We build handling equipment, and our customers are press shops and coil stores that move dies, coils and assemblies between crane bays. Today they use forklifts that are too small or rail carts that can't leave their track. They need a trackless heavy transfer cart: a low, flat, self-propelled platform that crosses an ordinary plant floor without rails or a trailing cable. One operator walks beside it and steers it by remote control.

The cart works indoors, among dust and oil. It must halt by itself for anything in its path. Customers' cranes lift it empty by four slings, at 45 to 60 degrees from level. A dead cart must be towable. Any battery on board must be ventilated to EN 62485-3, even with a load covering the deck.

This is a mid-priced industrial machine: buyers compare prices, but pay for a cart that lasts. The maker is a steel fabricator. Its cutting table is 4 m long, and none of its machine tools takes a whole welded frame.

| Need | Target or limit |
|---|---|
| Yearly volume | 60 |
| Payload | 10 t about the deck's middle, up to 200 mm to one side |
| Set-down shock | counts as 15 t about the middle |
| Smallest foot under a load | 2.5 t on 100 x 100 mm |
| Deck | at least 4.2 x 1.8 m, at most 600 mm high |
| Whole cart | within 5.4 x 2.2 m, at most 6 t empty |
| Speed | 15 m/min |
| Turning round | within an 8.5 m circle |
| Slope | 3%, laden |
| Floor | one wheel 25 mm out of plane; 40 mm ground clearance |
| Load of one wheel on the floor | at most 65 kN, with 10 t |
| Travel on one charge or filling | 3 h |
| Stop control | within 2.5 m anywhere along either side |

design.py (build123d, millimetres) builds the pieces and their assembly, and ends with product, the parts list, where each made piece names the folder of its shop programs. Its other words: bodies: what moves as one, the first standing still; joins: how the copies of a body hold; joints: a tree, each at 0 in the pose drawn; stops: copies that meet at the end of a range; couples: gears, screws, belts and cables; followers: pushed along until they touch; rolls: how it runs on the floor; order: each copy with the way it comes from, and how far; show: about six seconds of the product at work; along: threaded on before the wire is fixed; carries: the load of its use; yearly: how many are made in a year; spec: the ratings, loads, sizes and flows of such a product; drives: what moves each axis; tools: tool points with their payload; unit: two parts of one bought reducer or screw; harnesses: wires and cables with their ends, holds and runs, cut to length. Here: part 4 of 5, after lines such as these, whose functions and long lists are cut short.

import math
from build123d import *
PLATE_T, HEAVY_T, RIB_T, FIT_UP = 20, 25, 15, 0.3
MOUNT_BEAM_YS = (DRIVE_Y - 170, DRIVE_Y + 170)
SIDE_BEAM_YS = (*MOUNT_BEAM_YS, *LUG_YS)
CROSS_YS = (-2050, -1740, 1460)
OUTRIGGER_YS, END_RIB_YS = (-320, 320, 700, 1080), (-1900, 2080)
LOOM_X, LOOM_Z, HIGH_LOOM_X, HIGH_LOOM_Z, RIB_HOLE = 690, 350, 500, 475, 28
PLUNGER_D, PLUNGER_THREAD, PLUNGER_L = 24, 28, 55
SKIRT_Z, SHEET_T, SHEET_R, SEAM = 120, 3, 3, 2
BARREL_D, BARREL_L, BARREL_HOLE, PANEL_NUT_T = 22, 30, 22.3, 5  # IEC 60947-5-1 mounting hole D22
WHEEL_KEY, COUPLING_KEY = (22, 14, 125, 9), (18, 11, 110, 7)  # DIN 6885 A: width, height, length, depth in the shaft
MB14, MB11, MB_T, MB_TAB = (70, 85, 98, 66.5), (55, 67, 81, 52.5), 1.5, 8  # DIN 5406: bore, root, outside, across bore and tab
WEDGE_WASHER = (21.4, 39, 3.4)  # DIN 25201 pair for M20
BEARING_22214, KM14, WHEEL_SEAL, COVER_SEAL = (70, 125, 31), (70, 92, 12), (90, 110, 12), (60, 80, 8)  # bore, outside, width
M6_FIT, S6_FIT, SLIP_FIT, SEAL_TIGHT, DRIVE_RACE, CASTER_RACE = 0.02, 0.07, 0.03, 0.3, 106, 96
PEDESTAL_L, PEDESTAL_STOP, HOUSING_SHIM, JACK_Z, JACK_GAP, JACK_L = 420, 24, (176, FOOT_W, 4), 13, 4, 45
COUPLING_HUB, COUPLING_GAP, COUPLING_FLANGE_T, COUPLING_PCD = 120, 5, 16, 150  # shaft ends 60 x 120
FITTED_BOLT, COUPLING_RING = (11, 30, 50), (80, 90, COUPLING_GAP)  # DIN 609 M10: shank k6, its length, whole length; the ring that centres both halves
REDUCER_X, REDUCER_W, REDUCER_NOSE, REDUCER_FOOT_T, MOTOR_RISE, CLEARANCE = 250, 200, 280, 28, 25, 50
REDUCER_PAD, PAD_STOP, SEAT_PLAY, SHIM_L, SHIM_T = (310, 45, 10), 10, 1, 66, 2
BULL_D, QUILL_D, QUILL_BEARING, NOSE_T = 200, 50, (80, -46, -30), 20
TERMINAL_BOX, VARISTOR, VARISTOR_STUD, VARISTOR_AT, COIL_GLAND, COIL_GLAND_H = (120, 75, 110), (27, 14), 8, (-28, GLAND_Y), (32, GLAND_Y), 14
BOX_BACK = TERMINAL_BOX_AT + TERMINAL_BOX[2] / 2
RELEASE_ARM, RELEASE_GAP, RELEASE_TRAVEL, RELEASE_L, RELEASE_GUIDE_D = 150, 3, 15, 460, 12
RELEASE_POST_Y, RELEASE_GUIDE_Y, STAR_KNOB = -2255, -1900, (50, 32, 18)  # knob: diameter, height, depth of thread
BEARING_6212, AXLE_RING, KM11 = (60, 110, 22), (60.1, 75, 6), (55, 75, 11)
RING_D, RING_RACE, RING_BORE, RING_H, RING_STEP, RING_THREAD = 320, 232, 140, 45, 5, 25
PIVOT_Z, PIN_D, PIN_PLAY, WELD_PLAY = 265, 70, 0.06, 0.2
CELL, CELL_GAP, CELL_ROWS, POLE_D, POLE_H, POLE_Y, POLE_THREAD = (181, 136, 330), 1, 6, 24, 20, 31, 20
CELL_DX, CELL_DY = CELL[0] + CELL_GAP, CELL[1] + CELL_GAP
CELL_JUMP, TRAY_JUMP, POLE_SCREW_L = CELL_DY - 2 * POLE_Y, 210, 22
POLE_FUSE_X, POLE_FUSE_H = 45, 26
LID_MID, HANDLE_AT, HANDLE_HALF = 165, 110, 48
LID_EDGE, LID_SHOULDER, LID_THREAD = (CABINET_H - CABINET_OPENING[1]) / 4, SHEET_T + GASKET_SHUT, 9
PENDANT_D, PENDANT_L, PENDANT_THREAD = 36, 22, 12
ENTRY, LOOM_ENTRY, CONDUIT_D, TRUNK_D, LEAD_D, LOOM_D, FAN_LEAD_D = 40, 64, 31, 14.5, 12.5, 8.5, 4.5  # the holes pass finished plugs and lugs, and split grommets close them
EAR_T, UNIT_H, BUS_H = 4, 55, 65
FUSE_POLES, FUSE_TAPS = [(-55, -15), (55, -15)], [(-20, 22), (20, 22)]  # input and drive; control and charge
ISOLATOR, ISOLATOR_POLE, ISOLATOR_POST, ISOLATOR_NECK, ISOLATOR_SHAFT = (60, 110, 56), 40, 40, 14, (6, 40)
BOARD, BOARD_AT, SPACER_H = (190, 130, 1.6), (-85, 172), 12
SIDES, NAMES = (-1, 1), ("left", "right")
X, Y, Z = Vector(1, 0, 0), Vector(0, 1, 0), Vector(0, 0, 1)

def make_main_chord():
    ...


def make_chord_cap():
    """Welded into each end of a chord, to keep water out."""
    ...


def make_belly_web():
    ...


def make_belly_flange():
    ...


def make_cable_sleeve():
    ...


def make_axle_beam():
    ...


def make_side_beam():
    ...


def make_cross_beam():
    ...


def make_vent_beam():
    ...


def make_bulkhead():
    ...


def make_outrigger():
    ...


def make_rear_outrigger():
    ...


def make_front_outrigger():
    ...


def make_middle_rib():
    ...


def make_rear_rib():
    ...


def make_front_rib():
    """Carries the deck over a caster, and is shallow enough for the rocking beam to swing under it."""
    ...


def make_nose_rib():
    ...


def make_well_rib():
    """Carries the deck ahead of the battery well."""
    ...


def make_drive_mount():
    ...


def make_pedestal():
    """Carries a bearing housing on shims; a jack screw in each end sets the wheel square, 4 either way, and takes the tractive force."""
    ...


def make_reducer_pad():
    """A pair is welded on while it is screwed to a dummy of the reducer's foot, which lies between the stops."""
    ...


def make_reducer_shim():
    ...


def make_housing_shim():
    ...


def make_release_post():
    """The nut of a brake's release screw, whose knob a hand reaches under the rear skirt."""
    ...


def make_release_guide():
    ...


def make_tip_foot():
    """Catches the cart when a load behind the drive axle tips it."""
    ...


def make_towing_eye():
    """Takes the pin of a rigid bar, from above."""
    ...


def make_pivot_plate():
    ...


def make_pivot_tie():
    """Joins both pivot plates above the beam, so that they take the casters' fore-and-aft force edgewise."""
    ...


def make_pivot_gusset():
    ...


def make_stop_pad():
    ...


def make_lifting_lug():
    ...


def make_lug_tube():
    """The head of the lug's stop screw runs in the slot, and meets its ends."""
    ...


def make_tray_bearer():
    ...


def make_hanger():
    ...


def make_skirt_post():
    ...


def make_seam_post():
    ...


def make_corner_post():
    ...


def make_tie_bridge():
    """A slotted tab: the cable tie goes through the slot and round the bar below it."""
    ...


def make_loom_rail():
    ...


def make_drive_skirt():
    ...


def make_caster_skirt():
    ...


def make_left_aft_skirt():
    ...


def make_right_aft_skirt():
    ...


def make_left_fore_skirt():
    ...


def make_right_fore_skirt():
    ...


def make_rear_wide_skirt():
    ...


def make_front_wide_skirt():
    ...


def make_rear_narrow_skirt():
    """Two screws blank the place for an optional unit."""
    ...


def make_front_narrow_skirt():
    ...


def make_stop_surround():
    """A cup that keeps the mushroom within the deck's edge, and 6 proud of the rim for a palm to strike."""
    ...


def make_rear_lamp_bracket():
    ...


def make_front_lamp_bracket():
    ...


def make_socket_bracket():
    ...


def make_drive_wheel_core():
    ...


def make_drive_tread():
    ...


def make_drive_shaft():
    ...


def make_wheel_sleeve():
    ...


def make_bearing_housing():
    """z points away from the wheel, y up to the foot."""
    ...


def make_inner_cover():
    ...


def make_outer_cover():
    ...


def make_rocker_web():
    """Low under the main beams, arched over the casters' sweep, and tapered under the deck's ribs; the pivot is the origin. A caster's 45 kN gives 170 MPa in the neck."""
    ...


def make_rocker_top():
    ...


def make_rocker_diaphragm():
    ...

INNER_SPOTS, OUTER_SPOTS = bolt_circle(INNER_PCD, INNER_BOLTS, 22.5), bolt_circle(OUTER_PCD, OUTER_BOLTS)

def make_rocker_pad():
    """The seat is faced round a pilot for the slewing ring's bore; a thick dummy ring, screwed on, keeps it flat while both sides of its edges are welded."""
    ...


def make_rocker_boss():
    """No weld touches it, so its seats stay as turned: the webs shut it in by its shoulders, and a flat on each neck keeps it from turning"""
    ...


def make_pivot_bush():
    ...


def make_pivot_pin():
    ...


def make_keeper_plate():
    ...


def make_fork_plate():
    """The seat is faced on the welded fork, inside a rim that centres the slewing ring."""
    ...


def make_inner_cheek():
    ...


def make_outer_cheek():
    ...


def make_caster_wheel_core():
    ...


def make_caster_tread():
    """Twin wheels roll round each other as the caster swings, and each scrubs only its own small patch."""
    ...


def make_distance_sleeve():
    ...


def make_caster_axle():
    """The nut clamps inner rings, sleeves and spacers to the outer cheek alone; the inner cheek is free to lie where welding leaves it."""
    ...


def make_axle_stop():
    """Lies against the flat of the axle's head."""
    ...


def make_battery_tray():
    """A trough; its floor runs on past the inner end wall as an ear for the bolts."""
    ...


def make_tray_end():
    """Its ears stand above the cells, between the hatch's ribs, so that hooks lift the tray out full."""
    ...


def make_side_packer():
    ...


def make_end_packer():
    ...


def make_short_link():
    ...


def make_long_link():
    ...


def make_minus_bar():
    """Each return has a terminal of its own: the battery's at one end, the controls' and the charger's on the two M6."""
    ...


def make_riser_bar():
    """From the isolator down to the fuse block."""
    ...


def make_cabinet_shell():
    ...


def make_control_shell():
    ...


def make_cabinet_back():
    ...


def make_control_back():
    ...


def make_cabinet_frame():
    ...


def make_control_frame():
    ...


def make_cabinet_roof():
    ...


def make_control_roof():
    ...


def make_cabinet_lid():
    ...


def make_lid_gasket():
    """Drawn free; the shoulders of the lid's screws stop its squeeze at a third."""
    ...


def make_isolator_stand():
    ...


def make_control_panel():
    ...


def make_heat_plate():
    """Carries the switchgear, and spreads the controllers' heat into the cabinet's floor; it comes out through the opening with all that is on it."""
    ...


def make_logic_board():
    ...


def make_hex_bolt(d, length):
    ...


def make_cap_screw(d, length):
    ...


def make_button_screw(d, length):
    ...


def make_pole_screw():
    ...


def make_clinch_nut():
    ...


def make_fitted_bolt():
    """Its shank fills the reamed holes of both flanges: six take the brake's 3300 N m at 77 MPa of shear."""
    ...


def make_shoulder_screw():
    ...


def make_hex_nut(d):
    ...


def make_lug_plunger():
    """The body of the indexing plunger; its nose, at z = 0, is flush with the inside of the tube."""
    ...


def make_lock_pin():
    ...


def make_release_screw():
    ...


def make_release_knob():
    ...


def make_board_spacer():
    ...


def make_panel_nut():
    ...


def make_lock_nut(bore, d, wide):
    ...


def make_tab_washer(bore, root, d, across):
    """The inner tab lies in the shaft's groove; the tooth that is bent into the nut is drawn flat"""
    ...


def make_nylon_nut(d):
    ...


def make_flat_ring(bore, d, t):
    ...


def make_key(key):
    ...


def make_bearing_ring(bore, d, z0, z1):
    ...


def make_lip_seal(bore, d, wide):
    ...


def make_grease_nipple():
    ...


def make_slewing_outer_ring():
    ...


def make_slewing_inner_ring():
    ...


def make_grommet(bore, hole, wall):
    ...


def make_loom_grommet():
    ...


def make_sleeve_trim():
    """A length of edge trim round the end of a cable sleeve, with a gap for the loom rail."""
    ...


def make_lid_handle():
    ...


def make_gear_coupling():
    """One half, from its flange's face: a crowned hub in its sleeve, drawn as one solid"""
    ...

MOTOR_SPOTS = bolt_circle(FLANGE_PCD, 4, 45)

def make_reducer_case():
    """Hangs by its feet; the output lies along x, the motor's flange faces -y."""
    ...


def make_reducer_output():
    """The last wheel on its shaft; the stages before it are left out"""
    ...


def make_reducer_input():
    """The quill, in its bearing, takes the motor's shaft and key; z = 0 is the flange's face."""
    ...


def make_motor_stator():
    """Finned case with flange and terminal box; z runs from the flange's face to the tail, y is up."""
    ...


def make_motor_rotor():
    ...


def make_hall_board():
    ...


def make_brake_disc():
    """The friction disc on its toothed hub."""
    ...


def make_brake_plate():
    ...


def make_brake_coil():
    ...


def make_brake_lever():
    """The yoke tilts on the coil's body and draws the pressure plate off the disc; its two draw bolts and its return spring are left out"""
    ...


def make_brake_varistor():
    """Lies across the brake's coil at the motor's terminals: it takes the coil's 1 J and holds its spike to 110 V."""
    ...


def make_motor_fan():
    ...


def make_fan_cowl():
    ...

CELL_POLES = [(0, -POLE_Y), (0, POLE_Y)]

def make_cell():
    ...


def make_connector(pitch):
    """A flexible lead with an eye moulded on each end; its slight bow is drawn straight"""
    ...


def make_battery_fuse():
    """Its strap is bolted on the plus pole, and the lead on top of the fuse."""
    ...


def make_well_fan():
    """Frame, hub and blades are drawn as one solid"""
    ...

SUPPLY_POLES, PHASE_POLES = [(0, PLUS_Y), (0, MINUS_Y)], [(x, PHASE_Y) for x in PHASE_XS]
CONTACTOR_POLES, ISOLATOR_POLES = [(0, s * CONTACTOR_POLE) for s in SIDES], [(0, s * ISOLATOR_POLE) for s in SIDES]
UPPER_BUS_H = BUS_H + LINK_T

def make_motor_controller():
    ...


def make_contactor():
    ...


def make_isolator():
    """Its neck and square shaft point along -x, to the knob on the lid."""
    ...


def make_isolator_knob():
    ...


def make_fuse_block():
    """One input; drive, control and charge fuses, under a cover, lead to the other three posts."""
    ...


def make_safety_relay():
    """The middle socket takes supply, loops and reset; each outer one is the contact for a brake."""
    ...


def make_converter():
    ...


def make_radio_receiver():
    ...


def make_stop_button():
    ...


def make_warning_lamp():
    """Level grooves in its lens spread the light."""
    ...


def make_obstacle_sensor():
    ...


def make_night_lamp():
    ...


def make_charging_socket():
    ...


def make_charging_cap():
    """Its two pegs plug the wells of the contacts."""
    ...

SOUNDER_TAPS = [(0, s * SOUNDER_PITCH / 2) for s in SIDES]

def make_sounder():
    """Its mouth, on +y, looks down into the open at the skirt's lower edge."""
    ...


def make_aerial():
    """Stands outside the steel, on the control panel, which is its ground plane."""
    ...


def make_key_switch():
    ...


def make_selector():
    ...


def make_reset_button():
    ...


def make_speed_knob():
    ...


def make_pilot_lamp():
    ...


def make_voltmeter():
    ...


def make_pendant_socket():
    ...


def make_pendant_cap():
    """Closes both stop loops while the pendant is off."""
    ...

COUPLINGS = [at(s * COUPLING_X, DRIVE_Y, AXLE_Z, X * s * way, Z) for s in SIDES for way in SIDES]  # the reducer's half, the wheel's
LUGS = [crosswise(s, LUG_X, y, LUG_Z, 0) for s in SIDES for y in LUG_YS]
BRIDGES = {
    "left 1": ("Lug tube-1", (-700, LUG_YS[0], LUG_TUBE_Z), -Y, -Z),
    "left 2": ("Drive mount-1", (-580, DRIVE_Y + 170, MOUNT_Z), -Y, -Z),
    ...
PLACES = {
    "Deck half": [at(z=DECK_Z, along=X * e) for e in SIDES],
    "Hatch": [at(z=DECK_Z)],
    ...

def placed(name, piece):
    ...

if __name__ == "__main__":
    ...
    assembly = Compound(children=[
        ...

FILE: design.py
        *placed("Main chord", make_main_chord()),  # Main chord
        *placed("Chord cap", make_chord_cap()),  # Chord cap
        *placed("Belly web", make_belly_web()),  # Belly web
        *placed("Belly flange", make_belly_flange()),  # Belly flange
        *placed("Cable sleeve", make_cable_sleeve()),  # Cable sleeve
        *placed("Axle beam", make_axle_beam()),  # Axle beam
        *placed("Side beam", make_side_beam()),  # Side beam
        *placed("Cross beam", make_cross_beam()),  # Cross beam
        *placed("Vent beam", make_vent_beam()),  # Vent beam
        *placed("Bulkhead", make_bulkhead()),  # Bulkhead
        *placed("Outrigger", make_outrigger()),  # Outrigger
        *placed("Rear outrigger", make_rear_outrigger()),  # Rear outrigger
        *placed("Front outrigger", make_front_outrigger()),  # Front outrigger
        *placed("Middle rib", make_middle_rib()),  # Middle rib
        *placed("Rear rib", make_rear_rib()),  # Rear rib
        *placed("Front rib", make_front_rib()),  # Front rib
        *placed("Nose rib", make_nose_rib()),  # Nose rib
        *placed("Well rib", make_well_rib()),  # Well rib
        *placed("Drive mount", make_drive_mount()),  # Drive mount
        *placed("Pedestal", make_pedestal()),  # Pedestal
        *placed("Release post", make_release_post()),  # Release post
        *placed("Release guide", make_release_guide()),  # Release guide
        *placed("Tip foot", make_tip_foot()),  # Tip foot
        *placed("Towing eye", make_towing_eye()),  # Towing eye
        *placed("Pivot plate", make_pivot_plate()),  # Pivot plate
        *placed("Pivot tie", make_pivot_tie()),  # Pivot tie
        *placed("Pivot gusset", make_pivot_gusset()),  # Pivot gusset
        *placed("Stop pad", make_stop_pad()),  # Stop pad
        *placed("Reducer pad", make_reducer_pad()),  # Reducer pad
        *placed("Lug tube", make_lug_tube()),  # Lug tube
        *placed("Lifting lug", make_lifting_lug()),  # Lifting lug
        *placed("Lug stop screw", make_cap_screw(12, 25)),  # Lug stop screw
        *placed("Lug plunger", make_lug_plunger()),  # Lug plunger
        *placed("Lock pin", make_lock_pin()),  # Lock pin
        *placed("Plunger nut", make_hex_nut(PLUNGER_D)),  # Plunger nut
        *placed("Tray bearer", make_tray_bearer()),  # Tray bearer
        *placed("Hanger", make_hanger()),  # Hanger
        *placed("Skirt post", make_skirt_post()),  # Skirt post
        *placed("Seam post", make_seam_post()),  # Seam post
        *placed("Corner post", make_corner_post()),  # Corner post
        *placed("Tie bridge", make_tie_bridge()),  # Tie bridge
        *placed("Loom rail", make_loom_rail()),  # Loom rail
        *placed("Drive skirt", make_drive_skirt()),  # Drive skirt
        *placed("Caster skirt", make_caster_skirt()),  # Caster skirt
        *placed("Left aft skirt", make_left_aft_skirt()),  # Left aft skirt
        *placed("Right aft skirt", make_right_aft_skirt()),  # Right aft skirt
        *placed("Left fore skirt", make_left_fore_skirt()),  # Left fore skirt
        *placed("Right fore skirt", make_right_fore_skirt()),  # Right fore skirt
        *placed("Rear wide skirt", make_rear_wide_skirt()),  # Rear wide skirt
        *placed("Front wide skirt", make_front_wide_skirt()),  # Front wide skirt
        *placed("Rear narrow skirt", make_rear_narrow_skirt()),  # Rear narrow skirt
        *placed("Front narrow skirt", make_front_narrow_skirt()),  # Front narrow skirt
        *placed("Side screw", make_button_screw(6, 10)),  # Side screw
        *placed("End screw", make_button_screw(6, 10)),  # End screw
        *placed("Stop surround", make_stop_surround()),  # Stop surround
        *placed("Surround screw", make_button_screw(4, 12)),  # Surround screw
        *placed("Surround nut", make_nylon_nut(4)),  # Surround nut
        *placed("Stop button", make_stop_button()),  # Stop button
        *placed("Stop nut", make_panel_nut()),  # Stop nut
        *placed("Rear lamp bracket", make_rear_lamp_bracket()),  # Rear lamp bracket
        *placed("Front lamp bracket", make_front_lamp_bracket()),  # Front lamp bracket
        *placed("Socket bracket", make_socket_bracket()),  # Socket bracket
        *placed("Bracket bolt", make_hex_bolt(8, 16)),  # Bracket bolt
        *placed("Warning lamp", make_warning_lamp()),  # Warning lamp
        *placed("Obstacle sensor", make_obstacle_sensor()),  # Obstacle sensor
        *placed("Night lamp", make_night_lamp()),  # Night lamp
        *placed("Charging socket", make_charging_socket()),  # Charging socket
        *placed("Charging cap", make_charging_cap()),  # Charging cap
        *placed("Unit nut", make_panel_nut()),  # Unit nut
        *placed("Sounder", make_sounder()),  # Sounder
        *placed("Aerial", make_aerial()),  # Aerial
        *placed("Unit screw", make_button_screw(6, 16)),  # Unit screw
        *placed("Blanking nut", make_nylon_nut(6)),  # Blanking nut
        *placed("Drive wheel core", make_drive_wheel_core()),  # Drive wheel core
        *placed("Drive tread", make_drive_tread()),  # Drive tread
        *placed("Drive shaft", make_drive_shaft()),  # Drive shaft
        *placed("Wheel key", make_key(WHEEL_KEY)),  # Wheel key
        *placed("Coupling key", make_key(COUPLING_KEY)),  # Coupling key
        *placed("Wheel sleeve", make_wheel_sleeve()),  # Wheel sleeve
        *placed("Bearing housing", make_bearing_housing()),  # Bearing housing
        *placed("Housing seal", make_lip_seal(*WHEEL_SEAL)),  # Housing seal
        *placed("Drive bearing inner", make_bearing_ring(BEARING_22214[0], DRIVE_RACE, 0, BEARING_22214[2])),  # Drive bearing inner
        *placed("Drive bearing outer", make_bearing_ring(DRIVE_RACE + 0.1, BEARING_22214[1], 0, BEARING_22214[2])),  # Drive bearing outer
        *placed("Shaft washer", make_tab_washer(*MB14)),  # Shaft washer
        *placed("Shaft nut", make_lock_nut(*KM14)),  # Shaft nut
        *placed("Inner cover", make_inner_cover()),  # Inner cover
        *placed("Outer cover", make_outer_cover()),  # Outer cover
        *placed("Cover seal", make_lip_seal(*COVER_SEAL)),  # Cover seal
        *placed("Cover bolt", make_hex_bolt(10, 30)),  # Cover bolt
        *placed("Housing washer", make_flat_ring(*WEDGE_WASHER)),  # Housing washer
        *placed("Housing bolt", make_hex_bolt(20, 60)),  # Housing bolt
        *placed("Housing shim", make_housing_shim()),  # Housing shim
        *placed("Jack screw", make_hex_bolt(10, JACK_L)),  # Jack screw
        *placed("Jack nut", make_hex_nut(10)),  # Jack nut
        *placed("Grease nipple", make_grease_nipple()),  # Grease nipple
        *placed("Gear coupling", make_gear_coupling()),  # Gear coupling
        *placed("Coupling ring", make_flat_ring(*COUPLING_RING)),  # Coupling ring
        *placed("Coupling bolt", make_fitted_bolt()),  # Coupling bolt
        *placed("Coupling nut", make_nylon_nut(10)),  # Coupling nut
        *placed("Reducer shim", make_reducer_shim()),  # Reducer shim
        *placed("Reducer case", make_reducer_case()),  # Reducer case
        *placed("Reducer output", make_reducer_output()),  # Reducer output
        *placed("Reducer input", make_reducer_input()),  # Reducer input
        *placed("Reducer washer", make_flat_ring(*WEDGE_WASHER)),  # Reducer washer
        *placed("Reducer bolt", make_hex_bolt(20, 65)),  # Reducer bolt
        *placed("Motor stator", make_motor_stator()),  # Motor stator
        *placed("Motor rotor", make_motor_rotor()),  # Motor rotor
        *placed("Hall board", make_hall_board()),  # Hall board
        *placed("Brake disc", make_brake_disc()),  # Brake disc
        *placed("Brake plate", make_brake_plate()),  # Brake plate
        *placed("Brake coil", make_brake_coil()),  # Brake coil
        *placed("Brake lever", make_brake_lever()),  # Brake lever
        *placed("Brake varistor", make_brake_varistor()),  # Brake varistor
        *placed("Release screw", make_release_screw()),  # Release screw
        *placed("Release knob", make_release_knob()),  # Release knob
        *placed("Release nut", make_nylon_nut(10)),  # Release nut
        *placed("Motor fan", make_motor_fan()),  # Motor fan
        *placed("Fan cowl", make_fan_cowl()),  # Fan cowl
        *placed("Motor bolt", make_hex_bolt(12, 30)),  # Motor bolt
        *placed("Rocker web", make_rocker_web()),  # Rocker web
        *placed("Rocker top", make_rocker_top()),  # Rocker top
        *placed("Rocker diaphragm", make_rocker_diaphragm()),  # Rocker diaphragm
        *placed("Rocker pad", make_rocker_pad()),  # Rocker pad
        *placed("Rocker boss", make_rocker_boss()),  # Rocker boss
        *placed("Pivot bush", make_pivot_bush()),  # Pivot bush
        *placed("Pivot pin", make_pivot_pin()),  # Pivot pin
        *placed("Pivot shim", make_flat_ring(PIN_D + 0.2, 90, SHIM_T)),  # Pivot shim
        *placed("Keeper plate", make_keeper_plate()),  # Keeper plate
        *placed("Keeper bolt", make_hex_bolt(10, 30)),  # Keeper bolt
        *placed("Slewing inner ring", make_slewing_inner_ring()),  # Slewing inner ring
        *placed("Slewing outer ring", make_slewing_outer_ring()),  # Slewing outer ring
        *placed("Pad screw", make_cap_screw(12, 40)),  # Pad screw
        *placed("Fork screw", make_cap_screw(12, 40)),  # Fork screw
        *placed("Fork plate", make_fork_plate()),  # Fork plate
        *placed("Inner cheek", make_inner_cheek()),  # Inner cheek
        *placed("Outer cheek", make_outer_cheek()),  # Outer cheek
        *placed("Axle stop", make_axle_stop()),  # Axle stop
        *placed("Caster wheel core", make_caster_wheel_core()),  # Caster wheel core
        *placed("Caster tread", make_caster_tread()),  # Caster tread
        *placed("Caster axle", make_caster_axle()),  # Caster axle
        *placed("Caster bearing inner", make_bearing_ring(BEARING_6212[0], CASTER_RACE, 0, BEARING_6212[2])),  # Caster bearing inner
        *placed("Caster bearing outer", make_bearing_ring(CASTER_RACE + 0.1, BEARING_6212[1], 0, BEARING_6212[2])),  # Caster bearing outer
        *placed("Distance sleeve", make_distance_sleeve()),  # Distance sleeve
        *placed("Axle ring", make_flat_ring(*AXLE_RING)),  # Axle ring
        *placed("Axle washer", make_tab_washer(*MB11)),  # Axle washer
        *placed("Axle nut", make_lock_nut(*KM11)),  # Axle nut
        *placed("Battery tray", make_battery_tray()),  # Battery tray
        *placed("Tray end", make_tray_end()),  # Tray end
        *placed("Side packer", make_side_packer()),  # Side packer
        *placed("End packer", make_end_packer()),  # End packer
        *placed("Tray bolt", make_hex_bolt(10, 16)),  # Tray bolt
        *placed("Cell", make_cell()),  # Cell
        *placed("Cell connector", make_connector(CELL_JUMP)),  # Cell connector
        *placed("Row connector", make_connector(CELL_DX)),  # Row connector
        *placed("Tray connector", make_connector(TRAY_JUMP)),  # Tray connector
        *placed("Battery fuse", make_battery_fuse()),  # Battery fuse
        *placed("Well fan", make_well_fan()),  # Well fan
        *placed("Fan screw", make_cap_screw(4, 35)),  # Fan screw
        *placed("Cell bolt", make_pole_screw()),  # Cell bolt
        *placed("Pole bolt", make_pole_screw()),  # Pole bolt
        *placed("Cabinet shell", make_cabinet_shell()),  # Cabinet shell
        *placed("Cabinet back", make_cabinet_back()),  # Cabinet back
        *placed("Cabinet frame", make_cabinet_frame()),  # Cabinet frame
        *placed("Cabinet roof", make_cabinet_roof()),  # Cabinet roof
        *placed("Cabinet lid", make_cabinet_lid()),  # Cabinet lid
        *placed("Lid handle", make_lid_handle()),  # Lid handle
        *placed("Handle screw", make_button_screw(6, 12)),  # Handle screw
        *placed("Lid gasket", make_lid_gasket()),  # Lid gasket
        *placed("Lid screw", make_shoulder_screw()),  # Lid screw
        *placed("Isolator knob", make_isolator_knob()),  # Isolator knob
        *placed("Isolator nut", make_panel_nut()),  # Isolator nut
        *placed("Control shell", make_control_shell()),  # Control shell
        *placed("Control back", make_control_back()),  # Control back
        *placed("Control frame", make_control_frame()),  # Control frame
        *placed("Control roof", make_control_roof()),  # Control roof
        *placed("Control panel", make_control_panel()),  # Control panel
        *placed("Panel screw", make_button_screw(6, 10)),  # Panel screw
        *placed("Case bolt", make_hex_bolt(8, 20)),  # Case bolt
        *placed("Key switch", make_key_switch()),  # Key switch
        *placed("Selector", make_selector()),  # Selector
        *placed("Reset button", make_reset_button()),  # Reset button
        *placed("Speed knob", make_speed_knob()),  # Speed knob
        *placed("Pilot lamp", make_pilot_lamp()),  # Pilot lamp
        *placed("Voltmeter", make_voltmeter()),  # Voltmeter
        *placed("Pendant socket", make_pendant_socket()),  # Pendant socket
        *placed("Pendant cap", make_pendant_cap()),  # Pendant cap
        *placed("Panel nut", make_panel_nut()),  # Panel nut
        *placed("Heat plate", make_heat_plate()),  # Heat plate
        *placed("Heat plate screw", make_cap_screw(6, 20)),  # Heat plate screw
        *placed("Floor nut", make_clinch_nut()),  # Floor nut
        *placed("Motor controller", make_motor_controller()),  # Motor controller
        *placed("Contactor", make_contactor()),  # Contactor
        *placed("Isolator", make_isolator()),  # Isolator
        *placed("Isolator stand", make_isolator_stand()),  # Isolator stand
        *placed("Stand bolt", make_hex_bolt(8, 12)),  # Stand bolt
        *placed("Safety relay", make_safety_relay()),  # Safety relay
        *placed("Fuse block", make_fuse_block()),  # Fuse block
        *placed("Converter", make_converter()),  # Converter
        *placed("Radio receiver", make_radio_receiver()),  # Radio receiver
        *placed("Switchgear screw", make_cap_screw(5, 12)),  # Switchgear screw
        *placed("Short link", make_short_link()),  # Short link
        *placed("Long link", make_long_link()),  # Long link
        *placed("Minus bar", make_minus_bar()),  # Minus bar
        *placed("Riser bar", make_riser_bar()),  # Riser bar
        *placed("Return screw", make_cap_screw(6, 10)),  # Return screw
        *placed("Bus bolt", make_pole_screw()),  # Bus bolt
        *placed("Lug bolt", make_hex_bolt(8, 16)),  # Lug bolt
        *placed("Logic board", make_logic_board()),  # Logic board
        *placed("Board spacer", make_board_spacer()),  # Board spacer
        *placed("Board screw", make_button_screw(3, 6)),  # Board screw
        *placed("Conduit grommet", make_grommet(CONDUIT_D, ENTRY, SHEET_T)),  # Conduit grommet
        *placed("Trunk grommet", make_grommet(TRUNK_D, ENTRY, SHEET_T)),  # Trunk grommet
        *placed("Loom grommet", make_loom_grommet()),  # Loom grommet
        *placed("Lead grommet", make_grommet(LEAD_D, ENTRY, SHEET_T)),  # Lead grommet
        *placed("Rib grommet", make_grommet(LOOM_D, RIB_HOLE, PLATE_T)),  # Rib grommet
        *placed("Sleeve trim", make_sleeve_trim()),  # Sleeve trim
    ])


# ======== The product

def every(*names):
    return [f"{name}-{k + 1}" for name in names for k in range(len(PLACES[name]))]


def some(name, *numbers):
    return [f"{name}-{k}" for k in numbers]


def share(k, *names, of=2):
    """The k-th equal share of the copies of each piece: 0 is the left or rear one, 1 the right or front one."""
    return [copy for name in names for size in [len(PLACES[name]) // of] for copy in every(name)[k * size:(k + 1) * size]]


def made(material, finish, *names):
    return {name: {"folder": name.lower().replace(" ", "_"), "material": material, "finish": finish} for name in names}


def bought(what, finish, grams, material="steel", threads=()):
    return {"bought": what, "finish": finish, "material": material, "grams": grams, **({"threads": list(threads)} if threads else {})}


PITCH = {3: 0.5, 4: 0.7, 5: 0.8, 6: 1, 8: 1.25, 10: 1.5, 12: 1.75, 20: 2.5, 22: 1, 24: 2, 36: 2, 55: 2, 70: 2}


def threads(d, z0, z1, spots=((0, 0),), male=False):
    return [{"male": male, "d": d, "pitch": PITCH[d], "from": [x, y, z0], "to": [x, y, z1]} for x, y in spots]


def pole_threads(spots, d, top):
    return threads(d, top, top - POLE_THREAD, spots)


def device(what, finish, grams, neck=BARREL_L, more=()):
    return bought(what, finish, grams, "PC", [*threads(BARREL_D, 0, -neck, male=True), *more])


S235, S355, CRMO = "mild steel S235", "structural steel S355", "alloy steel 42CrMo4"
YELLOW, GREY, LIGHT_GREY, BLACK = "#fdc00a paint", "#5d605c paint", "#8d9092 paint", "black paint"
REDUCER = "helical-bevel gearbox (reducer) size 87, three stages, 110:1, 2700 N m"
MOTOR = "brushless brake motor 48 V 2500 W 1500 rpm, with Hall sensors, fan and 30 N m spring brake with self-returning hand release lever, whose microswitch opens the coil"
PLUNGER = "spring indexing plunger M24x2 with pull knob, hardened pin 16, stroke 20"
SPHERICAL, BALL = "spherical roller bearing 22214 E, 70 x 125 x 31", "sealed ball bearing 6212-2RS C3, 60 x 110 x 22"
SLEWING = "sealed four-point slewing bearing 140 x 320 x 45"  # made to order
PANEL_NUT = bought("panel nut M22x1", "zinc steel", 9, threads=threads(BARREL_D, 0, -PANEL_NUT_T))
FRAME = ("Deck half", "Left channel", "Right channel", "End channel", "Main chord", "Chord cap", "Belly web", "Belly flange", "Cable sleeve", "Axle beam", "Side beam",
         "Cross beam", "Bulkhead", "Outrigger", "Rear outrigger", "Front outrigger", "Middle rib", "Rear rib", "Drive mount", "Pedestal", "Pivot plate", "Pivot tie", "Pivot gusset",
         "Stop pad", "Reducer pad", "Hatch ledge", "Tray bearer", "Hanger", "Tie bridge", "Loom rail", "Vent beam", "Front rib", "Nose rib", "Well rib", "Release post", "Release guide",
         "Tip foot", "Towing eye")

# Screws without a locking washer or nut go in with thread locker, which is not drawn
PIECES = {
    **made(S235, YELLOW, *FRAME, "Hatch", "Hatch rib"),
    **made(S235, GREY, "Skirt post", "Seam post", "Corner post", "Drive skirt", "Caster skirt", "Left aft skirt", "Right aft skirt", "Left fore skirt", "Right fore skirt",
           "Rear wide skirt", "Front wide skirt", "Rear narrow skirt", "Front narrow skirt", "Cabinet shell", "Cabinet back", "Cabinet frame", "Cabinet roof", "Cabinet lid",
           "Control shell", "Control back", "Control frame", "Control roof", "Control panel"),
    **made(S235, BLACK, "Rear lamp bracket", "Front lamp bracket", "Socket bracket", "Isolator stand", "Battery tray", "Tray end"),
    **made(S235, "zinc steel", "Keeper plate", "Reducer shim", "Housing shim"),
    **made(S355, YELLOW, "Rocker web", "Rocker top", "Rocker diaphragm", "Rocker pad", "Rocker boss", "Lifting lug", "Lug tube"),
    **made(S355, GREY, "Fork plate", "Inner cheek", "Outer cheek", "Axle stop"),
    **made("cast steel", LIGHT_GREY, "Drive wheel core", "Caster wheel core"),  # ZG55, normalised
    **made("rubber PU", "#a8936a plastic", "Drive tread", "Caster tread"),  # polyurethane, 95 Shore A
    **made("rubber EPDM", "black rubber", "Side packer", "End packer"),
    **made("foam", "black rubber", "Lid gasket"),
    **made("ductile iron", LIGHT_GREY, "Bearing housing"),
    **made("steel C45", LIGHT_GREY, "Inner cover", "Outer cover"),
    **made("steel C45", "steel", "Wheel sleeve", "Distance sleeve"),
    **made(CRMO, "steel", "Drive shaft", "Caster axle", "Pivot pin"),
    **made("phosphor bronze", "bronze", "Pivot bush"),
    **made("copper", "#c0281e paint", "Short link", "Long link", "Riser bar"),  # insulated with epoxy, except at their contact faces
    **made("copper", BLACK, "Minus bar"),
    **made("aluminium 6061-T6", "aluminium", "Heat plate"),
    **made("ASA", "#2f96dc plastic", "Stop surround"),
    **made("FR4", "green", "Logic board"),

    **{name: {"bought": size, "finish": "zinc steel"} for name, size in {
        "Side screw": "ISO7380 M6x10", "End screw": "ISO7380 M6x10", "Unit screw": "ISO7380 M6x16", "Handle screw": "ISO7380 M6x12", "Panel screw": "ISO7380 M6x10",
        "Surround screw": "ISO7380 M4x12", "Board screw": "ISO7380 M3x6", "Bracket bolt": "ISO4017 M8x16", "Lug bolt": "ISO4017 M8x16", "Case bolt": "ISO4017 M8x20",
        "Tray bolt": "ISO4017 M10x16", "Jack screw": "ISO4017 M10x45", "Coupling nut": "ISO7040 M10", "Cover bolt": "ISO4017 M10x30", "Keeper bolt": "ISO4017 M10x30",
        "Motor bolt": "ISO4017 M12x30", "Reducer bolt": "ISO4017 M20x65", "Housing bolt": "ISO4017 M20x60", "Pad screw": "ISO4762 M12x40", "Fork screw": "ISO4762 M12x40",
        "Jack nut": "ISO4032 M10", "Lug stop screw": "ISO4762 M12x25", "Stand bolt": "ISO4017 M8x12", "Fan screw": "ISO4762 M4x35", "Return screw": "ISO4762 M6x10",
        "Plunger nut": "ISO4035 M24x2", "Release screw": f"ROD M10x{RELEASE_L}", "Release nut": "ISO7040 M10",
        "Surround nut": "ISO10511 M4", "Blanking nut": "ISO7040 M6", "Heat plate screw": "ISO4762 M6x20", "Floor nut": "CLINCH M6", "Switchgear screw": "ISO4762 M5x12"}.items()},
    **{name: bought("pole screw M10x22 with insulated hexagon head", "black plastic", 22, threads=threads(10, 0, -POLE_SCREW_L, male=True)) for name in ("Cell bolt", "Pole bolt", "Bus bolt")},
    "Lug plunger": bought(PLUNGER, "blackened steel", 130, threads=threads(PLUNGER_D, PLUNGER_THREAD, 0, male=True)), "Lock pin": bought(PLUNGER, "blackened steel", 90),
    "Coupling bolt": bought("fitted bolt DIN 609 M10x50, class 10.9, shank 11 k6", "blackened steel", 46, threads=threads(10, -FITTED_BOLT[1], -FITTED_BOLT[2], male=True)),
    "Coupling ring": bought("centring ring 80x90x5 for the gear coupling's flanges", "steel", 52),
    "Lid screw": bought("slotted shoulder screw DIN 923 M6x5", GREY, 7, threads=threads(6, -LID_SHOULDER, -LID_SHOULDER - LID_THREAD, male=True)),
    "Release knob": bought("star knob DIN 6336 K50 M10", "#c0281e plastic", 45, "PA6-GF30", threads(10, 0, STAR_KNOB[2])),
    "Pivot shim": bought("pack of shim rings DIN 988 70x90, 0 to 4 thick", "steel", 39),
    "Axle ring": bought("pair of support rings DIN 988 SS 60x75x3", "steel", 75),
    "Board spacer": bought("hexagon spacer M3x12, male and female", "brass", 2, "brass", threads(3, 0, -6, male=True) + threads(3, SPACER_H, SPACER_H - 7)),
    "Stop nut": PANEL_NUT, "Unit nut": PANEL_NUT, "Panel nut": PANEL_NUT, "Isolator nut": PANEL_NUT,
    "Shaft nut": bought("slotted nut DIN 981 KM14, M70x2", "blackened steel", 230, threads=threads(KM14[0], 0, KM14[2])),
    "Axle nut": bought("slotted nut DIN 981 KM11, M55x2", "blackened steel", 160, threads=threads(KM11[0], 0, KM11[2])),
    "Shaft washer": bought("tab washer DIN 5406 MB14", "steel", 32), "Axle washer": bought("tab washer DIN 5406 MB11", "steel", 22),
    **{name: bought("wedge-locking washer pair DIN 25201 M20, wide", "zinc steel", 21) for name in ("Housing washer", "Reducer washer")},
    "Wheel key": bought("parallel key DIN 6885 A 22x14x125", "steel", 290),
    "Coupling key": bought("parallel key DIN 6885 A 18x11x110", "steel", 165),
    "Grease nipple": bought("grease nipple DIN 71412 A M8", "zinc steel", 6, threads=threads(8, 0, -7, male=True)),
    "Lid handle": bought("bow handle, 96 centres", "black paint", 120, threads=threads(6, 0, 13, [(s * HANDLE_HALF, 0) for s in SIDES])),
    "Drive bearing inner": bought(SPHERICAL, "steel", 950), "Drive bearing outer": bought(SPHERICAL, "steel", 600),
    "Caster bearing inner": bought(BALL, "steel", 450), "Caster bearing outer": bought(BALL, "steel", 340),
    "Slewing inner ring": bought(SLEWING, "blackened steel", 8000, threads=threads(12, RING_H, RING_H - RING_THREAD, INNER_SPOTS)),
    "Slewing outer ring": bought(SLEWING, "blackened steel", 11500, threads=threads(12, 0, RING_THREAD, OUTER_SPOTS)),
    "Housing seal": bought("radial shaft seal DIN 3760 90x110x12", "black rubber", 60, "rubber NBR"),
    "Cover seal": bought("radial shaft seal DIN 3760 60x80x8", "black rubber", 30, "rubber NBR"),
    "Gear coupling": bought("flanged half of a crowned gear coupling 2800 N m, 5600 peak, bore 60 H7 with keyway, bolt holes reamed 11 H7", "blackened steel", 7300),
    "Reducer case": bought(REDUCER, LIGHT_GREY, 68000, "cast iron", [{"male": False, "d": 12, "pitch": PITCH[12], "from": [x, -REDUCER_NOSE, MOTOR_RISE + z],
                                                                     "to": [x, NOSE_T - REDUCER_NOSE, MOTOR_RISE + z]} for x, z in MOTOR_SPOTS]),
    "Reducer output": bought(REDUCER, "steel", 24000), "Reducer input": bought(REDUCER, "steel", 3000),
    "Motor stator": bought(MOTOR, LIGHT_GREY, 22000, "aluminium", threads(5, BOX_BACK, BOX_BACK - VARISTOR_STUD - 3, [VARISTOR_AT])),
    "Motor rotor": bought(MOTOR, "steel", 10000), "Hall board": bought(MOTOR, "green plastic", 25, "FR4"),
    "Brake disc": bought(MOTOR, "blackened steel", 500), "Brake plate": bought(MOTOR, "steel", 1200), "Brake coil": bought(MOTOR, "zinc steel", 4200),
    "Motor fan": bought(MOTOR, "black plastic", 120, "PP"), "Fan cowl": bought(MOTOR, LIGHT_GREY, 1100), "Brake lever": bought(MOTOR, "zinc steel", 280),
    "Brake varistor": bought("potted coil suppressor with stud and leads, varistor S20K50, 65 V DC, 27 J", "black plastic", 20, "PBT-GF30 V0", threads(5, 0, -VARISTOR_STUD, male=True)),
    "Well fan": bought("sealed brushless fan 80x80x25, 48 V 2 W, wide voltage range, 65 m3/h, with M8 socket", "black plastic", 100, "PBT-GF30 V0"),
    "Cell": bought("valve-regulated lead-acid cell 2 V 330 Ah", "#3f8a46 plastic", 21000, "PP", pole_threads(CELL_POLES, 10, CELL[2] + POLE_H)),
    **{name: bought(f"flexible insulated cell connector 70 mm2, {long} long", "black plastic", grams, "copper")
       for name, long, grams in (("Cell connector", 75, 85), ("Row connector", 190, 165), ("Tray connector", 210, 180))},
    "Battery fuse": bought("battery terminal fuse 58 V 175 A in an insulated holder", "#c0281e plastic", 110, "PBT-GF30 V0", pole_threads([(POLE_FUSE_X, 0)], 10, POLE_FUSE_H)),
    "Motor controller": bought("brushless motor controller 48 V, 60 A, 150 A peak, with precharging key input, enable (off: ramps down and brakes), ready contact, speed pulses and brake output that trips on an open coil",
                               "aluminium", 1900, "aluminium", pole_threads(SUPPLY_POLES, 10, BUS_H) + pole_threads(PHASE_POLES, 8, BUS_H)),
    "Contactor": bought("DC contactor 48 V 200 A with mirror contact, coil 24 V 12 W", "black plastic", 700, "PBT-GF30 V0", pole_threads(CONTACTOR_POLES, 10, UPPER_BUS_H)),
    "Safety relay": bought("two-channel safety relay 24 V 2 W, monitored reset, three force-guided contacts 250 V 3 A", "#e0b020 plastic", 260, "PC V0"),
    "Isolator": bought("battery isolator switch 48 V 250 A, with shaft", "#c0281e plastic", 500, "PBT-GF30 V0", pole_threads(ISOLATOR_POLES, 10, ISOLATOR_POST)
                       + [{"male": True, "d": BARREL_D, "pitch": PITCH[BARREL_D], "from": [-ISOLATOR[0] / 2, 0, 0], "to": [-ISOLATOR[0] / 2 - ISOLATOR_NECK, 0, 0]}]),
    "Isolator knob": device("door-coupling knob 22 mm, lockable, lets go of its shaft only when off", "black plastic", 60),
    "Fuse block": bought("fuse block 80 V with fuses 125 A, 40 A and 3 A", "black plastic", 650, "PBT-GF30 V0",
                         pole_threads(FUSE_POLES, 10, UPPER_BUS_H) + pole_threads(FUSE_TAPS, 8, UPPER_BUS_H)),
    "Converter": bought("DC-DC converter 48 V to 24 V 100 W, common negative", "aluminium", 400, "aluminium"),
    "Radio receiver": bought("radio remote receiver 24 V, four relay channels and two stop relays that open on stop or lost link", "#e0b020 plastic", 250, "ABS"),
    "Aerial": device("low-profile aerial 433 MHz for a 22 hole, SMA", "black plastic", 90, neck=BARREL_L - 8),
    "Sounder": bought("travel sounder 24 V 2 W", "black plastic", 120, "ABS", threads(6, 0, 15, SOUNDER_TAPS)),
    "Stop button": device("emergency stop button 22 mm, latching mushroom 40, 2 NC, 24 V 3 A", "#e02a22 plastic", 70),
    "Warning lamp": device("flashing LED warning lamp 24 V 3 W", "#b81c1c plastic", 90),
    "Obstacle sensor": device("obstacle sensor 0.3 to 3 m, 24 V 1 W, PNP NC: pin 2 is on while the way is clear", "#2f96dc plastic", 160),
    "Night lamp": device("LED night lamp 24 V 3 W", "#dcdad2 plastic", 90),
    "Charging socket": device("charging socket 48 V 50 A with a pilot switch, 1 NC 3 A, that the plug forces open", "#dcdad2 plastic", 130),
    "Charging cap": bought("dust cap for the charging socket", "#dcdad2 plastic", 8, "rubber EPDM"),
    "Key switch": device("key switch 22 mm, 2 NO with one common, 60 V 5 A", "chrome", 70),
    "Selector": device("selector switch 22 mm, two positions, one changeover and two NO contacts, 24 V 3 A", "chrome", 50),
    "Reset button": device("push button 22 mm, 1 NO, 24 V 3 A", "white plastic", 40),
    "Speed knob": device("potentiometer 22 mm, 10 kilohm, with knob", "black plastic", 40),
    "Pilot lamp": device("LED pilot lamp 22 mm, 24 V 0.5 W", "#e8d860 plastic", 25),
    "Voltmeter": device("battery voltmeter 22 mm, 48 V", "black plastic", 40),
    "Pendant socket": device("pendant socket 22 mm, 12 poles, 24 V", "black plastic", 60, more=threads(PENDANT_D, PENDANT_L, 4, male=True)),
    "Pendant cap": bought("bridging plug for the pendant socket", "black plastic", 20, "PC", threads(PENDANT_D, -PENDANT_THREAD, 0)),
    "Conduit grommet": bought("split cable grommet for a 40 hole, bore 31", "black rubber", 8, "rubber EPDM"),
    "Trunk grommet": bought("split cable grommet for a 40 hole, bore 14.5", "black rubber", 12, "rubber EPDM"),
    "Lead grommet": bought("split cable grommet for a 40 hole, bore 12.5", "black rubber", 12, "rubber EPDM"),
    "Loom grommet": bought("split cable grommet for a 64 hole, three bores", "black rubber", 32, "rubber EPDM"),
    "Sleeve trim": bought("clip-on edge trim for a 6 wall", "black rubber", 30, "rubber EPDM"),
    "Rib grommet": bought("long split cable grommet for a 28 hole, bore 8.5", "black rubber", 16, "rubber EPDM"),
}


def joined(how, copies, *others):
    return [[copy, other, how] for copy in copies for other in others]


def paired(how, copies, others):
    return [[copy, other, how] for copy, other in zip(copies, others, strict=True)]


def under_deck(copies, ys):
    return paired("weld", copies, [f"Deck half-{1 + (y > 0)}" for y in ys])

def side_joins(k):
    """MAG fillet welds, fits and bonds on the left (0) or right (1)."""
    n, channel = k + 1, ("Left channel-1", "Right channel-1")[k]
    chord, (inner_web, outer_web), outriggers = f"Main chord-{n}", share(k, "Belly web"), share(k, "Outrigger")
    across = share(k, "Side beam", "Outrigger", "Rear outrigger", "Front outrigger")
    return [
        *joined("weld", [chord, channel], *every("Deck half", "End channel")),
        *joined("weld", across, chord, channel),
        *under_deck(across, SIDE_BEAM_YS + OUTRIGGER_YS + END_RIB_YS),
        *joined("weld", every("Axle beam", "Cross beam", "Vent beam", "Pivot plate") + share(k, "Chord cap", "Stop pad", "Drive mount", "Hatch ledge", "Release post", "Release guide", "Tip foot"), chord),
        *joined("weld", every("Pivot tie") + share(k, "Pivot gusset"), f"Pivot plate-{n}"),
        *joined("weld", [inner_web, outer_web], chord, f"Belly flange-{n}", f"Cable sleeve-{n}"),
        *joined("weld", outriggers, outer_web),
        *joined("weld", every("Bulkhead"), inner_web),
        *joined("weld", share(k, "Middle rib"), *every("Deck half"), *outriggers, *share(k, "Side beam")[2:]),
        *joined("weld", share(k, "Rear rib"), "Deck half-1", f"Rear outrigger-{n}", share(k, "Side beam")[0]),
        *joined("weld", share(k, "Front rib"), "Deck half-2", f"Front outrigger-{n}", share(k, "Side beam")[-1]),
        *joined("weld", share(k, "Nose rib"), "Deck half-2", f"Front outrigger-{n}", "End channel-2"),
        *joined("weld", share(k, "Pedestal", "Reducer pad") + share(k, "Side beam")[:2] + every("Axle beam"), f"Drive mount-{n}"),
        *joined("weld", every("Tray bearer"), f"Belly flange-{n}"),
        *paired("weld", share(k, "Hanger", "Lug tube"), outriggers[:2] + share(k, "Side beam")[2:]),
        *joined("weld", some("Skirt post", 3 * k + 1, 3 * k + 2, 3 * k + 3) + some("Seam post", 2 * k + 1, 2 * k + 2), channel),
        *joined("weld", share(k, "Corner post", "Deck half") + [f"Skirt post-{7 + k}", f"Seam post-{5 + k}"], f"End channel-{n}"),
        ["Loom rail-1", f"Cable sleeve-{n}", "weld"],
        *joined("clamp", some("Sleeve trim", n, n + 2), f"Cable sleeve-{n}"),
        *joined("weld", every("Rocker top", "Rocker pad", "Rocker diaphragm"), f"Rocker web-{n}"),
        *joined("weld", share(k, "Inner cheek", "Outer cheek"), f"Fork plate-{n}"),
        [f"Axle stop-{n}", f"Inner cheek-{n}", "weld"],
        *joined("weld", share(k, "Tray end"), f"Battery tray-{n}"),
        *joined("rests", share(k, "Cell"), f"Battery tray-{n}"),
        *joined("glue", share(k, "Side packer"), f"Battery tray-{n}"),
        *paired("glue", share(k, "End packer"), share(k, "Tray end")),
        *joined("rests", every("Hatch rib"), f"Hatch ledge-{n}"),
        *paired("overmould", share(k, "Drive tread", "Caster tread"), share(k, "Drive wheel core", "Caster wheel core")),
        *joined("press", share(k, "Drive bearing inner", "Drive wheel core") + [f"Gear coupling-{2 * n}"], f"Drive shaft-{n}"),
        *paired("press", share(k, "Housing seal", "Cover seal"), share(k, "Bearing housing", "Inner cover")),
        *[join for j in (2 * k, 2 * k + 1) for join in joined("press", share(j, "Caster bearing outer", of=4), f"Caster wheel core-{j + 1}")],
        [f"Reducer output-{n}", f"Gear coupling-{2 * n - 1}", "press"],
        [f"Pivot bush-{n}", "Rocker boss-1", "press"],
    ]


JOINS = [
    ["Deck half-1", "Deck half-2", "weld"], ["Drive mount-1", "Drive mount-2", "weld"],  # butt welds
    *joined("weld", every("Hatch rib"), "Hatch-1"),
    *joined("weld", every("Pivot plate", "Pivot tie", "Pivot gusset", "Vent beam"), "Deck half-2"),
    *joined("weld", every("Towing eye"), "Deck half-2", "End channel-2"),
    *joined("weld", every("Well rib"), "Deck half-2", "Vent beam-1", every("Cross beam")[-1]),
    *under_deck(every("Axle beam", "Cross beam"), MOUNT_BEAM_YS + CROSS_YS),
    *joined("weld", every("Rocker diaphragm"), "Rocker top-1"),
    *joined("press", every("Floor nut"), "Cabinet shell-1"),
    ["Lid gasket-1", "Cabinet lid-1", "glue"], ["Charging cap-1", "Charging socket-1", "press"],
    *side_joins(0), *side_joins(1),
    *paired("weld", every("Tie bridge"), [member for member, *_ in BRIDGES.values()]),
    *joined("weld", every("Cabinet back", "Cabinet frame"), "Cabinet shell-1"),
    *joined("weld", every("Control back", "Control frame"), "Control shell-1"),
]


# ---- Order of assembly

def put(copies, way=None, travel=60):
    return {"put": [copies] if isinstance(copies, str) else copies, **({"from": list(way), "travel": travel} if way else {})}


def group(name, steps, way, travel):
    return [{"group": name, "steps": steps}, put("@" + name, way, travel)]


def bridges_toward(way):
    return [copy for copy, (*_, out) in zip(every("Tie bridge"), BRIDGES.values()) if out == way]


def lug_steps(j):
    n, out = j + 1, SIDES[j // 2]
    lock = [put(share(j, "Lug plunger", "Lock pin", of=4)), put(f"Plunger nut-{n}", Y * out)]
    return [put(f"Lifting lug-{n}", X * out, 520), put(f"Lug stop screw-{n}", Y * -out, 40), *group(f"lug lock {n}", lock, Y * -out, 40)]


def frame_steps():
    """The frame is welded face down, on its deck, with the pivot plates on their mandrel; the drives' seats go on last, in their jig."""
    return [
        put("Deck half-1"), put("Deck half-2", Y), put(every("Main chord"), -Z), put(some("Chord cap", 1, 3), -Y), put(some("Chord cap", 2, 4), Y),
        put(every("Axle beam", "Side beam", "Cross beam", "Vent beam", "Pivot plate"), -Z, 150), put(every("Middle rib", "Rear rib", "Well rib", "Pivot tie", "Pivot gusset", "Hatch ledge"), -Z, 150),
        put(every("Belly web"), -Z), put(every("Outrigger", "Rear outrigger", "Front outrigger", "Bulkhead"), -Z, 450), put(every("Front rib", "Nose rib"), -Z, 150),
        put(every("Belly flange"), -Z, 320), put("Cable sleeve-1", -X, 200), put("Cable sleeve-2", X, 200), put("Loom rail-1", X, 950),
        put("Left channel-1", -X, 80), put("Right channel-1", X, 80), put("End channel-1", -Y, 80), put("End channel-2", Y, 80), put("Towing eye-1", Y, 100),
        put("Drive mount-1", -Z), put("Drive mount-2", -Z), put(bridges_toward(X), X), put(bridges_toward(-X), -X), put(every("Lug tube"), -Z, 200), put(bridges_toward(-Z), -Z, 200),
        put(every("Stop pad", "Tray bearer", "Hanger"), -Z, 350), put(every("Skirt post", "Seam post", "Corner post", "Release post", "Release guide", "Tip foot"), -Z),
        put(every("Pedestal", "Reducer pad"), -Z, 350),
        put(share(0, "Sleeve trim"), -X, 30), put(share(1, "Sleeve trim"), X, 30),
        *[step for j in range(len(LUGS)) for step in lug_steps(j)],
    ]


def bearing_steps(j, way, cover):
    """One housing (0 to 3) goes on the shaft from its end."""
    n = j + 1
    return [
        *group(f"housing {n}", [put(f"Bearing housing-{n}"), put(f"Housing seal-{n}", -way, 30), put(f"Grease nipple-{n}", Y * way.X, 20)], way, 240),
        put(share(j, "Drive bearing inner", "Drive bearing outer", of=4), way, 220), put(f"Shaft washer-{n}", way, 180), put(f"Shaft nut-{n}", way, 180),
        *cover, put(share(j, "Cover bolt", of=4), way, 40),
    ]


def coupling_steps(k):
    """Each half is pressed on at the bench; on the frame they are only bolted together."""
    return [{"put": share(2 * k + j, name, of=4), "path": [list(half.z_axis.direction * travel), list(half.y_axis.direction * -side * 120), [0, 0, -300]]}
            for name, half, travel in zip(("Coupling bolt", "Coupling nut"), COUPLINGS[2 * k:], (50, 20)) for j, side in enumerate(SIDES)]


def jack_steps(j):
    n, way = j + 1, PLACES["Jack screw"][j].z_axis.direction
    return group(f"jack {n}", [put(f"Jack screw-{n}"), put(f"Jack nut-{n}", -way)], way, 35)


def release_steps(k):
    """The two nuts are set as stops: wound back, the screw stands clear of the lever; wound in, the wheel turns freely."""
    n, (parked, wound_in) = k + 1, share(k, "Release nut")
    screw = group(f"{NAMES[k]} release screw", [put(f"Release screw-{n}"), put(parked, Y)], Y, RELEASE_L)
    return [*screw, put(wound_in, -Y, 45), put(f"Release knob-{n}", -Y, 25)]


def drive_steps(k):
    n, side, out = k + 1, NAMES[k], X * SIDES[k]
    shaft_key, reducer_key = share(k, "Coupling key")
    wheel = [
        put(f"Drive shaft-{n}"), put(f"Wheel key-{n}", Z, 30),
        *group(f"{side} tyred wheel", [put(f"Drive wheel core-{n}"), {"put": [f"Drive tread-{n}"], "in_place": "poured"}], out, 260),
        put(f"Wheel sleeve-{n}", out, 100),
        *bearing_steps(2 * k, -out, group(f"{side} inner cover", [put(f"Inner cover-{n}"), put(f"Cover seal-{n}", -out, 20)], -out, 180)),
        *bearing_steps(2 * k + 1, out, [put(f"Outer cover-{n}", out, 30)]),
        put(shaft_key, Z, 30), put(f"Gear coupling-{2 * n}", -out, 140), put(f"Coupling ring-{n}", -out, 20),
    ]
    gear_motor = [
        put(share(k, "Reducer case", "Reducer output", "Reducer input")), put(reducer_key, Z, 30), put(f"Gear coupling-{2 * n - 1}", out, 140),
        put(share(k, "Motor stator", "Motor rotor", "Hall board", "Brake disc", "Brake plate", "Brake coil", "Brake lever", "Motor fan", "Fan cowl"), -Y, 80),
        put(share(k, "Motor bolt", "Brake varistor"), -Y, 35),
    ]
    return [put(share(k, "Housing shim"), -Z), *group(f"{side} wheel unit", wheel, -Z, 400), put(share(k, "Housing washer"), -Z), put(share(k, "Housing bolt"), -Z, 80),
            *[step for j in range(4 * k, 4 * k + 4) for step in jack_steps(j)], *release_steps(k), put(share(k, "Reducer shim"), -Z),
            {"group": f"{side} gear motor", "steps": gear_motor}, {"put": [f"@{side} gear motor"], "path": [list(-out * COUPLING_GAP), [0, 0, -400]]},
            put(share(k, "Reducer washer"), -Z), put(share(k, "Reducer bolt"), -Z, 80), *coupling_steps(k)]


def twin_steps(j, out):
    """One of the four caster wheels."""
    n, rings = j + 1, ("Caster bearing inner", "Caster bearing outer")
    wheel = [put(f"Caster wheel core-{n}"), {"put": [f"Caster tread-{n}"], "in_place": "poured"},
             put(share(2 * j, *rings, of=8), -out), put(f"Distance sleeve-{n}", out, 70), put(share(2 * j + 1, *rings, of=8), out)]
    return group(f"caster wheel {n}", wheel, -Z, 250)


def caster_steps(k):
    n, side, out = k + 1, NAMES[k], X * SIDES[k]
    caster = [put(f"Fork plate-{n}"), put(share(k, "Inner cheek", "Outer cheek"), -Z), put(f"Axle stop-{n}", -out),
              put(share(k, "Slewing inner ring", "Slewing outer ring"), Z), put(share(k, "Fork screw"), -Z),
              *twin_steps(2 * k, out), *twin_steps(2 * k + 1, out), put(share(k, "Axle ring"), -Z, 200),
              put(f"Caster axle-{n}", -out, 250), put(f"Axle washer-{n}", out, 30), put(f"Axle nut-{n}", out, 30)]
    return [*group(f"{side} caster", caster, -Z, 250), put(share(k, "Pad screw"), Z, 120)]


def rocker_steps():
    beam = [put("Rocker web-1"), put(every("Rocker boss", "Rocker diaphragm", "Rocker pad"), Y), put("Rocker web-2", Y), put("Rocker top-1", Z, 130),
            put("Pivot bush-1", -Y, 90), put("Pivot bush-2", Y, 90), put("Grease nipple-5", -Z),
            *caster_steps(0), *caster_steps(1)]
    return [*group("rocking beam", beam, -Z, 500), put(every("Pivot shim"), -Z, 160), put("Pivot pin-1", Y, 500), put("Keeper plate-1", Z, 30), put(every("Keeper bolt"), Y, 40)]


def cabinet_steps():
    chassis = [put("Heat plate-1"), put(every("Motor controller", "Contactor", "Safety relay", "Fuse block", "Converter", "Radio receiver", "Board spacer"), Z),
               put(every("Switchgear screw"), Z, 110), put("Logic board-1", Z, 110), put(every("Board screw"), Z),
               put("Isolator stand-1", Z), put(every("Stand bolt"), Z), put("Isolator-1", X), put("Isolator nut-1", -X),
               put(every("Long link", "Minus bar"), Z), put(every("Short link", "Riser bar"), Z), put(every("Bus bolt", "Lug bolt", "Return screw") + some("Pole bolt", 3, 4), Z)]
    cabinet = [put("Cabinet shell-1"), put("Cabinet back-1", X), put("Cabinet frame-1", -X), put(every("Floor nut"), -Z, 20),
               put(every("Conduit grommet"), -Y, 20), put("Trunk grommet-3", Y, 20),
               {"group": "switchgear", "steps": chassis}, {"put": ["@switchgear"], "path": [[0, 0, 20], [-450, 0, 0]]}, put(every("Heat plate screw"), Z), put("Cabinet roof-1", Z)]
    control = [put("Control shell-1"), put("Control back-1", -X), put("Control frame-1", X), put("Control roof-1", Z)]
    return [*group("cabinet", cabinet, -Z, 400), *group("control box", control, -Z, 400), put(every("Case bolt"), -Z, 40)]


def battery_steps():
    steps = []
    for k in (0, 1):
        tray = [put(f"Battery tray-{k + 1}"), put(share(k, "Tray end"), Z, 250), put(share(k, "Side packer"), Z, 250), put(share(k, "End packer"), Z, 250), put(share(k, "Cell"), Z, 420)]
        steps += group(f"tray {k + 1}", tray, Z, 500)
    return [*steps, put(every("Tray bolt"), Z), put(every("Cell connector", "Row connector", "Tray connector", "Battery fuse"), Z),
            put(every("Cell bolt") + some("Pole bolt", 1, 2), Z)]


def fitting_steps():
    steps = []
    for k, (end, way) in enumerate((("Rear", -Y), ("Front", Y))):
        lamps = [put(f"{end} lamp bracket-1"), put(share(k, "Warning lamp", "Obstacle sensor", "Night lamp"), way), put(some("Unit nut", 3 * k + 1, 3 * k + 2, 3 * k + 3), -way)]
        steps += group(f"{end.lower()} lamps", lamps, -Z, 300)
    steps += group("charging point", [put("Socket bracket-1"), put("Charging socket-1", -X), put("Unit nut-7", X)], -Z, 300)
    steps += [put("Well fan-1", -Y), put(every("Fan screw"), -Y)]
    return [*steps, put(every("Bracket bolt"), -Z, 300), put(every("Rib grommet"), Y, 40), put(["Loom grommet-1", *some("Trunk grommet", 1, 2)], X, 20), put("Lead grommet-1", -X, 20)]


def closing_steps():
    devices = every("Key switch", "Selector", "Reset button", "Speed knob", "Pilot lamp", "Voltmeter", "Pendant socket", "Aerial") + ["Stop button-5"]
    lid = [put("Cabinet lid-1"), put("Lid gasket-1", X), put(every("Lid handle", "Isolator knob"), -X), put(every("Handle screw") + ["Isolator nut-2"], X)]
    steps = [*group("panel", [put("Control panel-1"), put(devices, X), put(every("Panel nut"), -X)], X, 80), put(every("Panel screw"), X),
             put("Pendant cap-1", X), *group("lid", lid, -X, 80), put(every("Lid screw", "Charging cap"), -X)]
    for j, panel in enumerate(every("Drive skirt", "Caster skirt")):
        out = X * SIDES[j % 2]
        stop = [put(panel), put(f"Stop surround-{j + 1}", out), put(share(j, "Surround screw", of=4), out), put(share(j, "Surround nut", of=4), -out),
                put(f"Stop button-{j + 1}", out, 70), put(f"Stop nut-{j + 1}", -out)]
        steps += group(f"corner skirt {j + 1}", stop, out, 80)
    for k, (panel, unit) in enumerate((("Rear wide skirt-1", "Sounder-1"), ("Rear narrow skirt-1", every("Blanking nut")))):
        steps += group(f"rear skirt {k + 1}", [put(panel), put(unit, Y), put(share(k, "Unit screw"), -Y)], -Y, 80)
    return [*steps, put(every("Left aft skirt", "Left fore skirt"), -X), put(every("Right aft skirt", "Right fore skirt"), X), put(every("Front wide skirt", "Front narrow skirt"), Y),
            put(share(0, "Side screw"), -X), put(share(1, "Side screw"), X), put(share(0, "End screw"), -Y), put(share(1, "End screw"), Y),
            *group("ribbed hatch", [put("Hatch-1"), put(every("Hatch rib"), -Z)], Z, 80)]
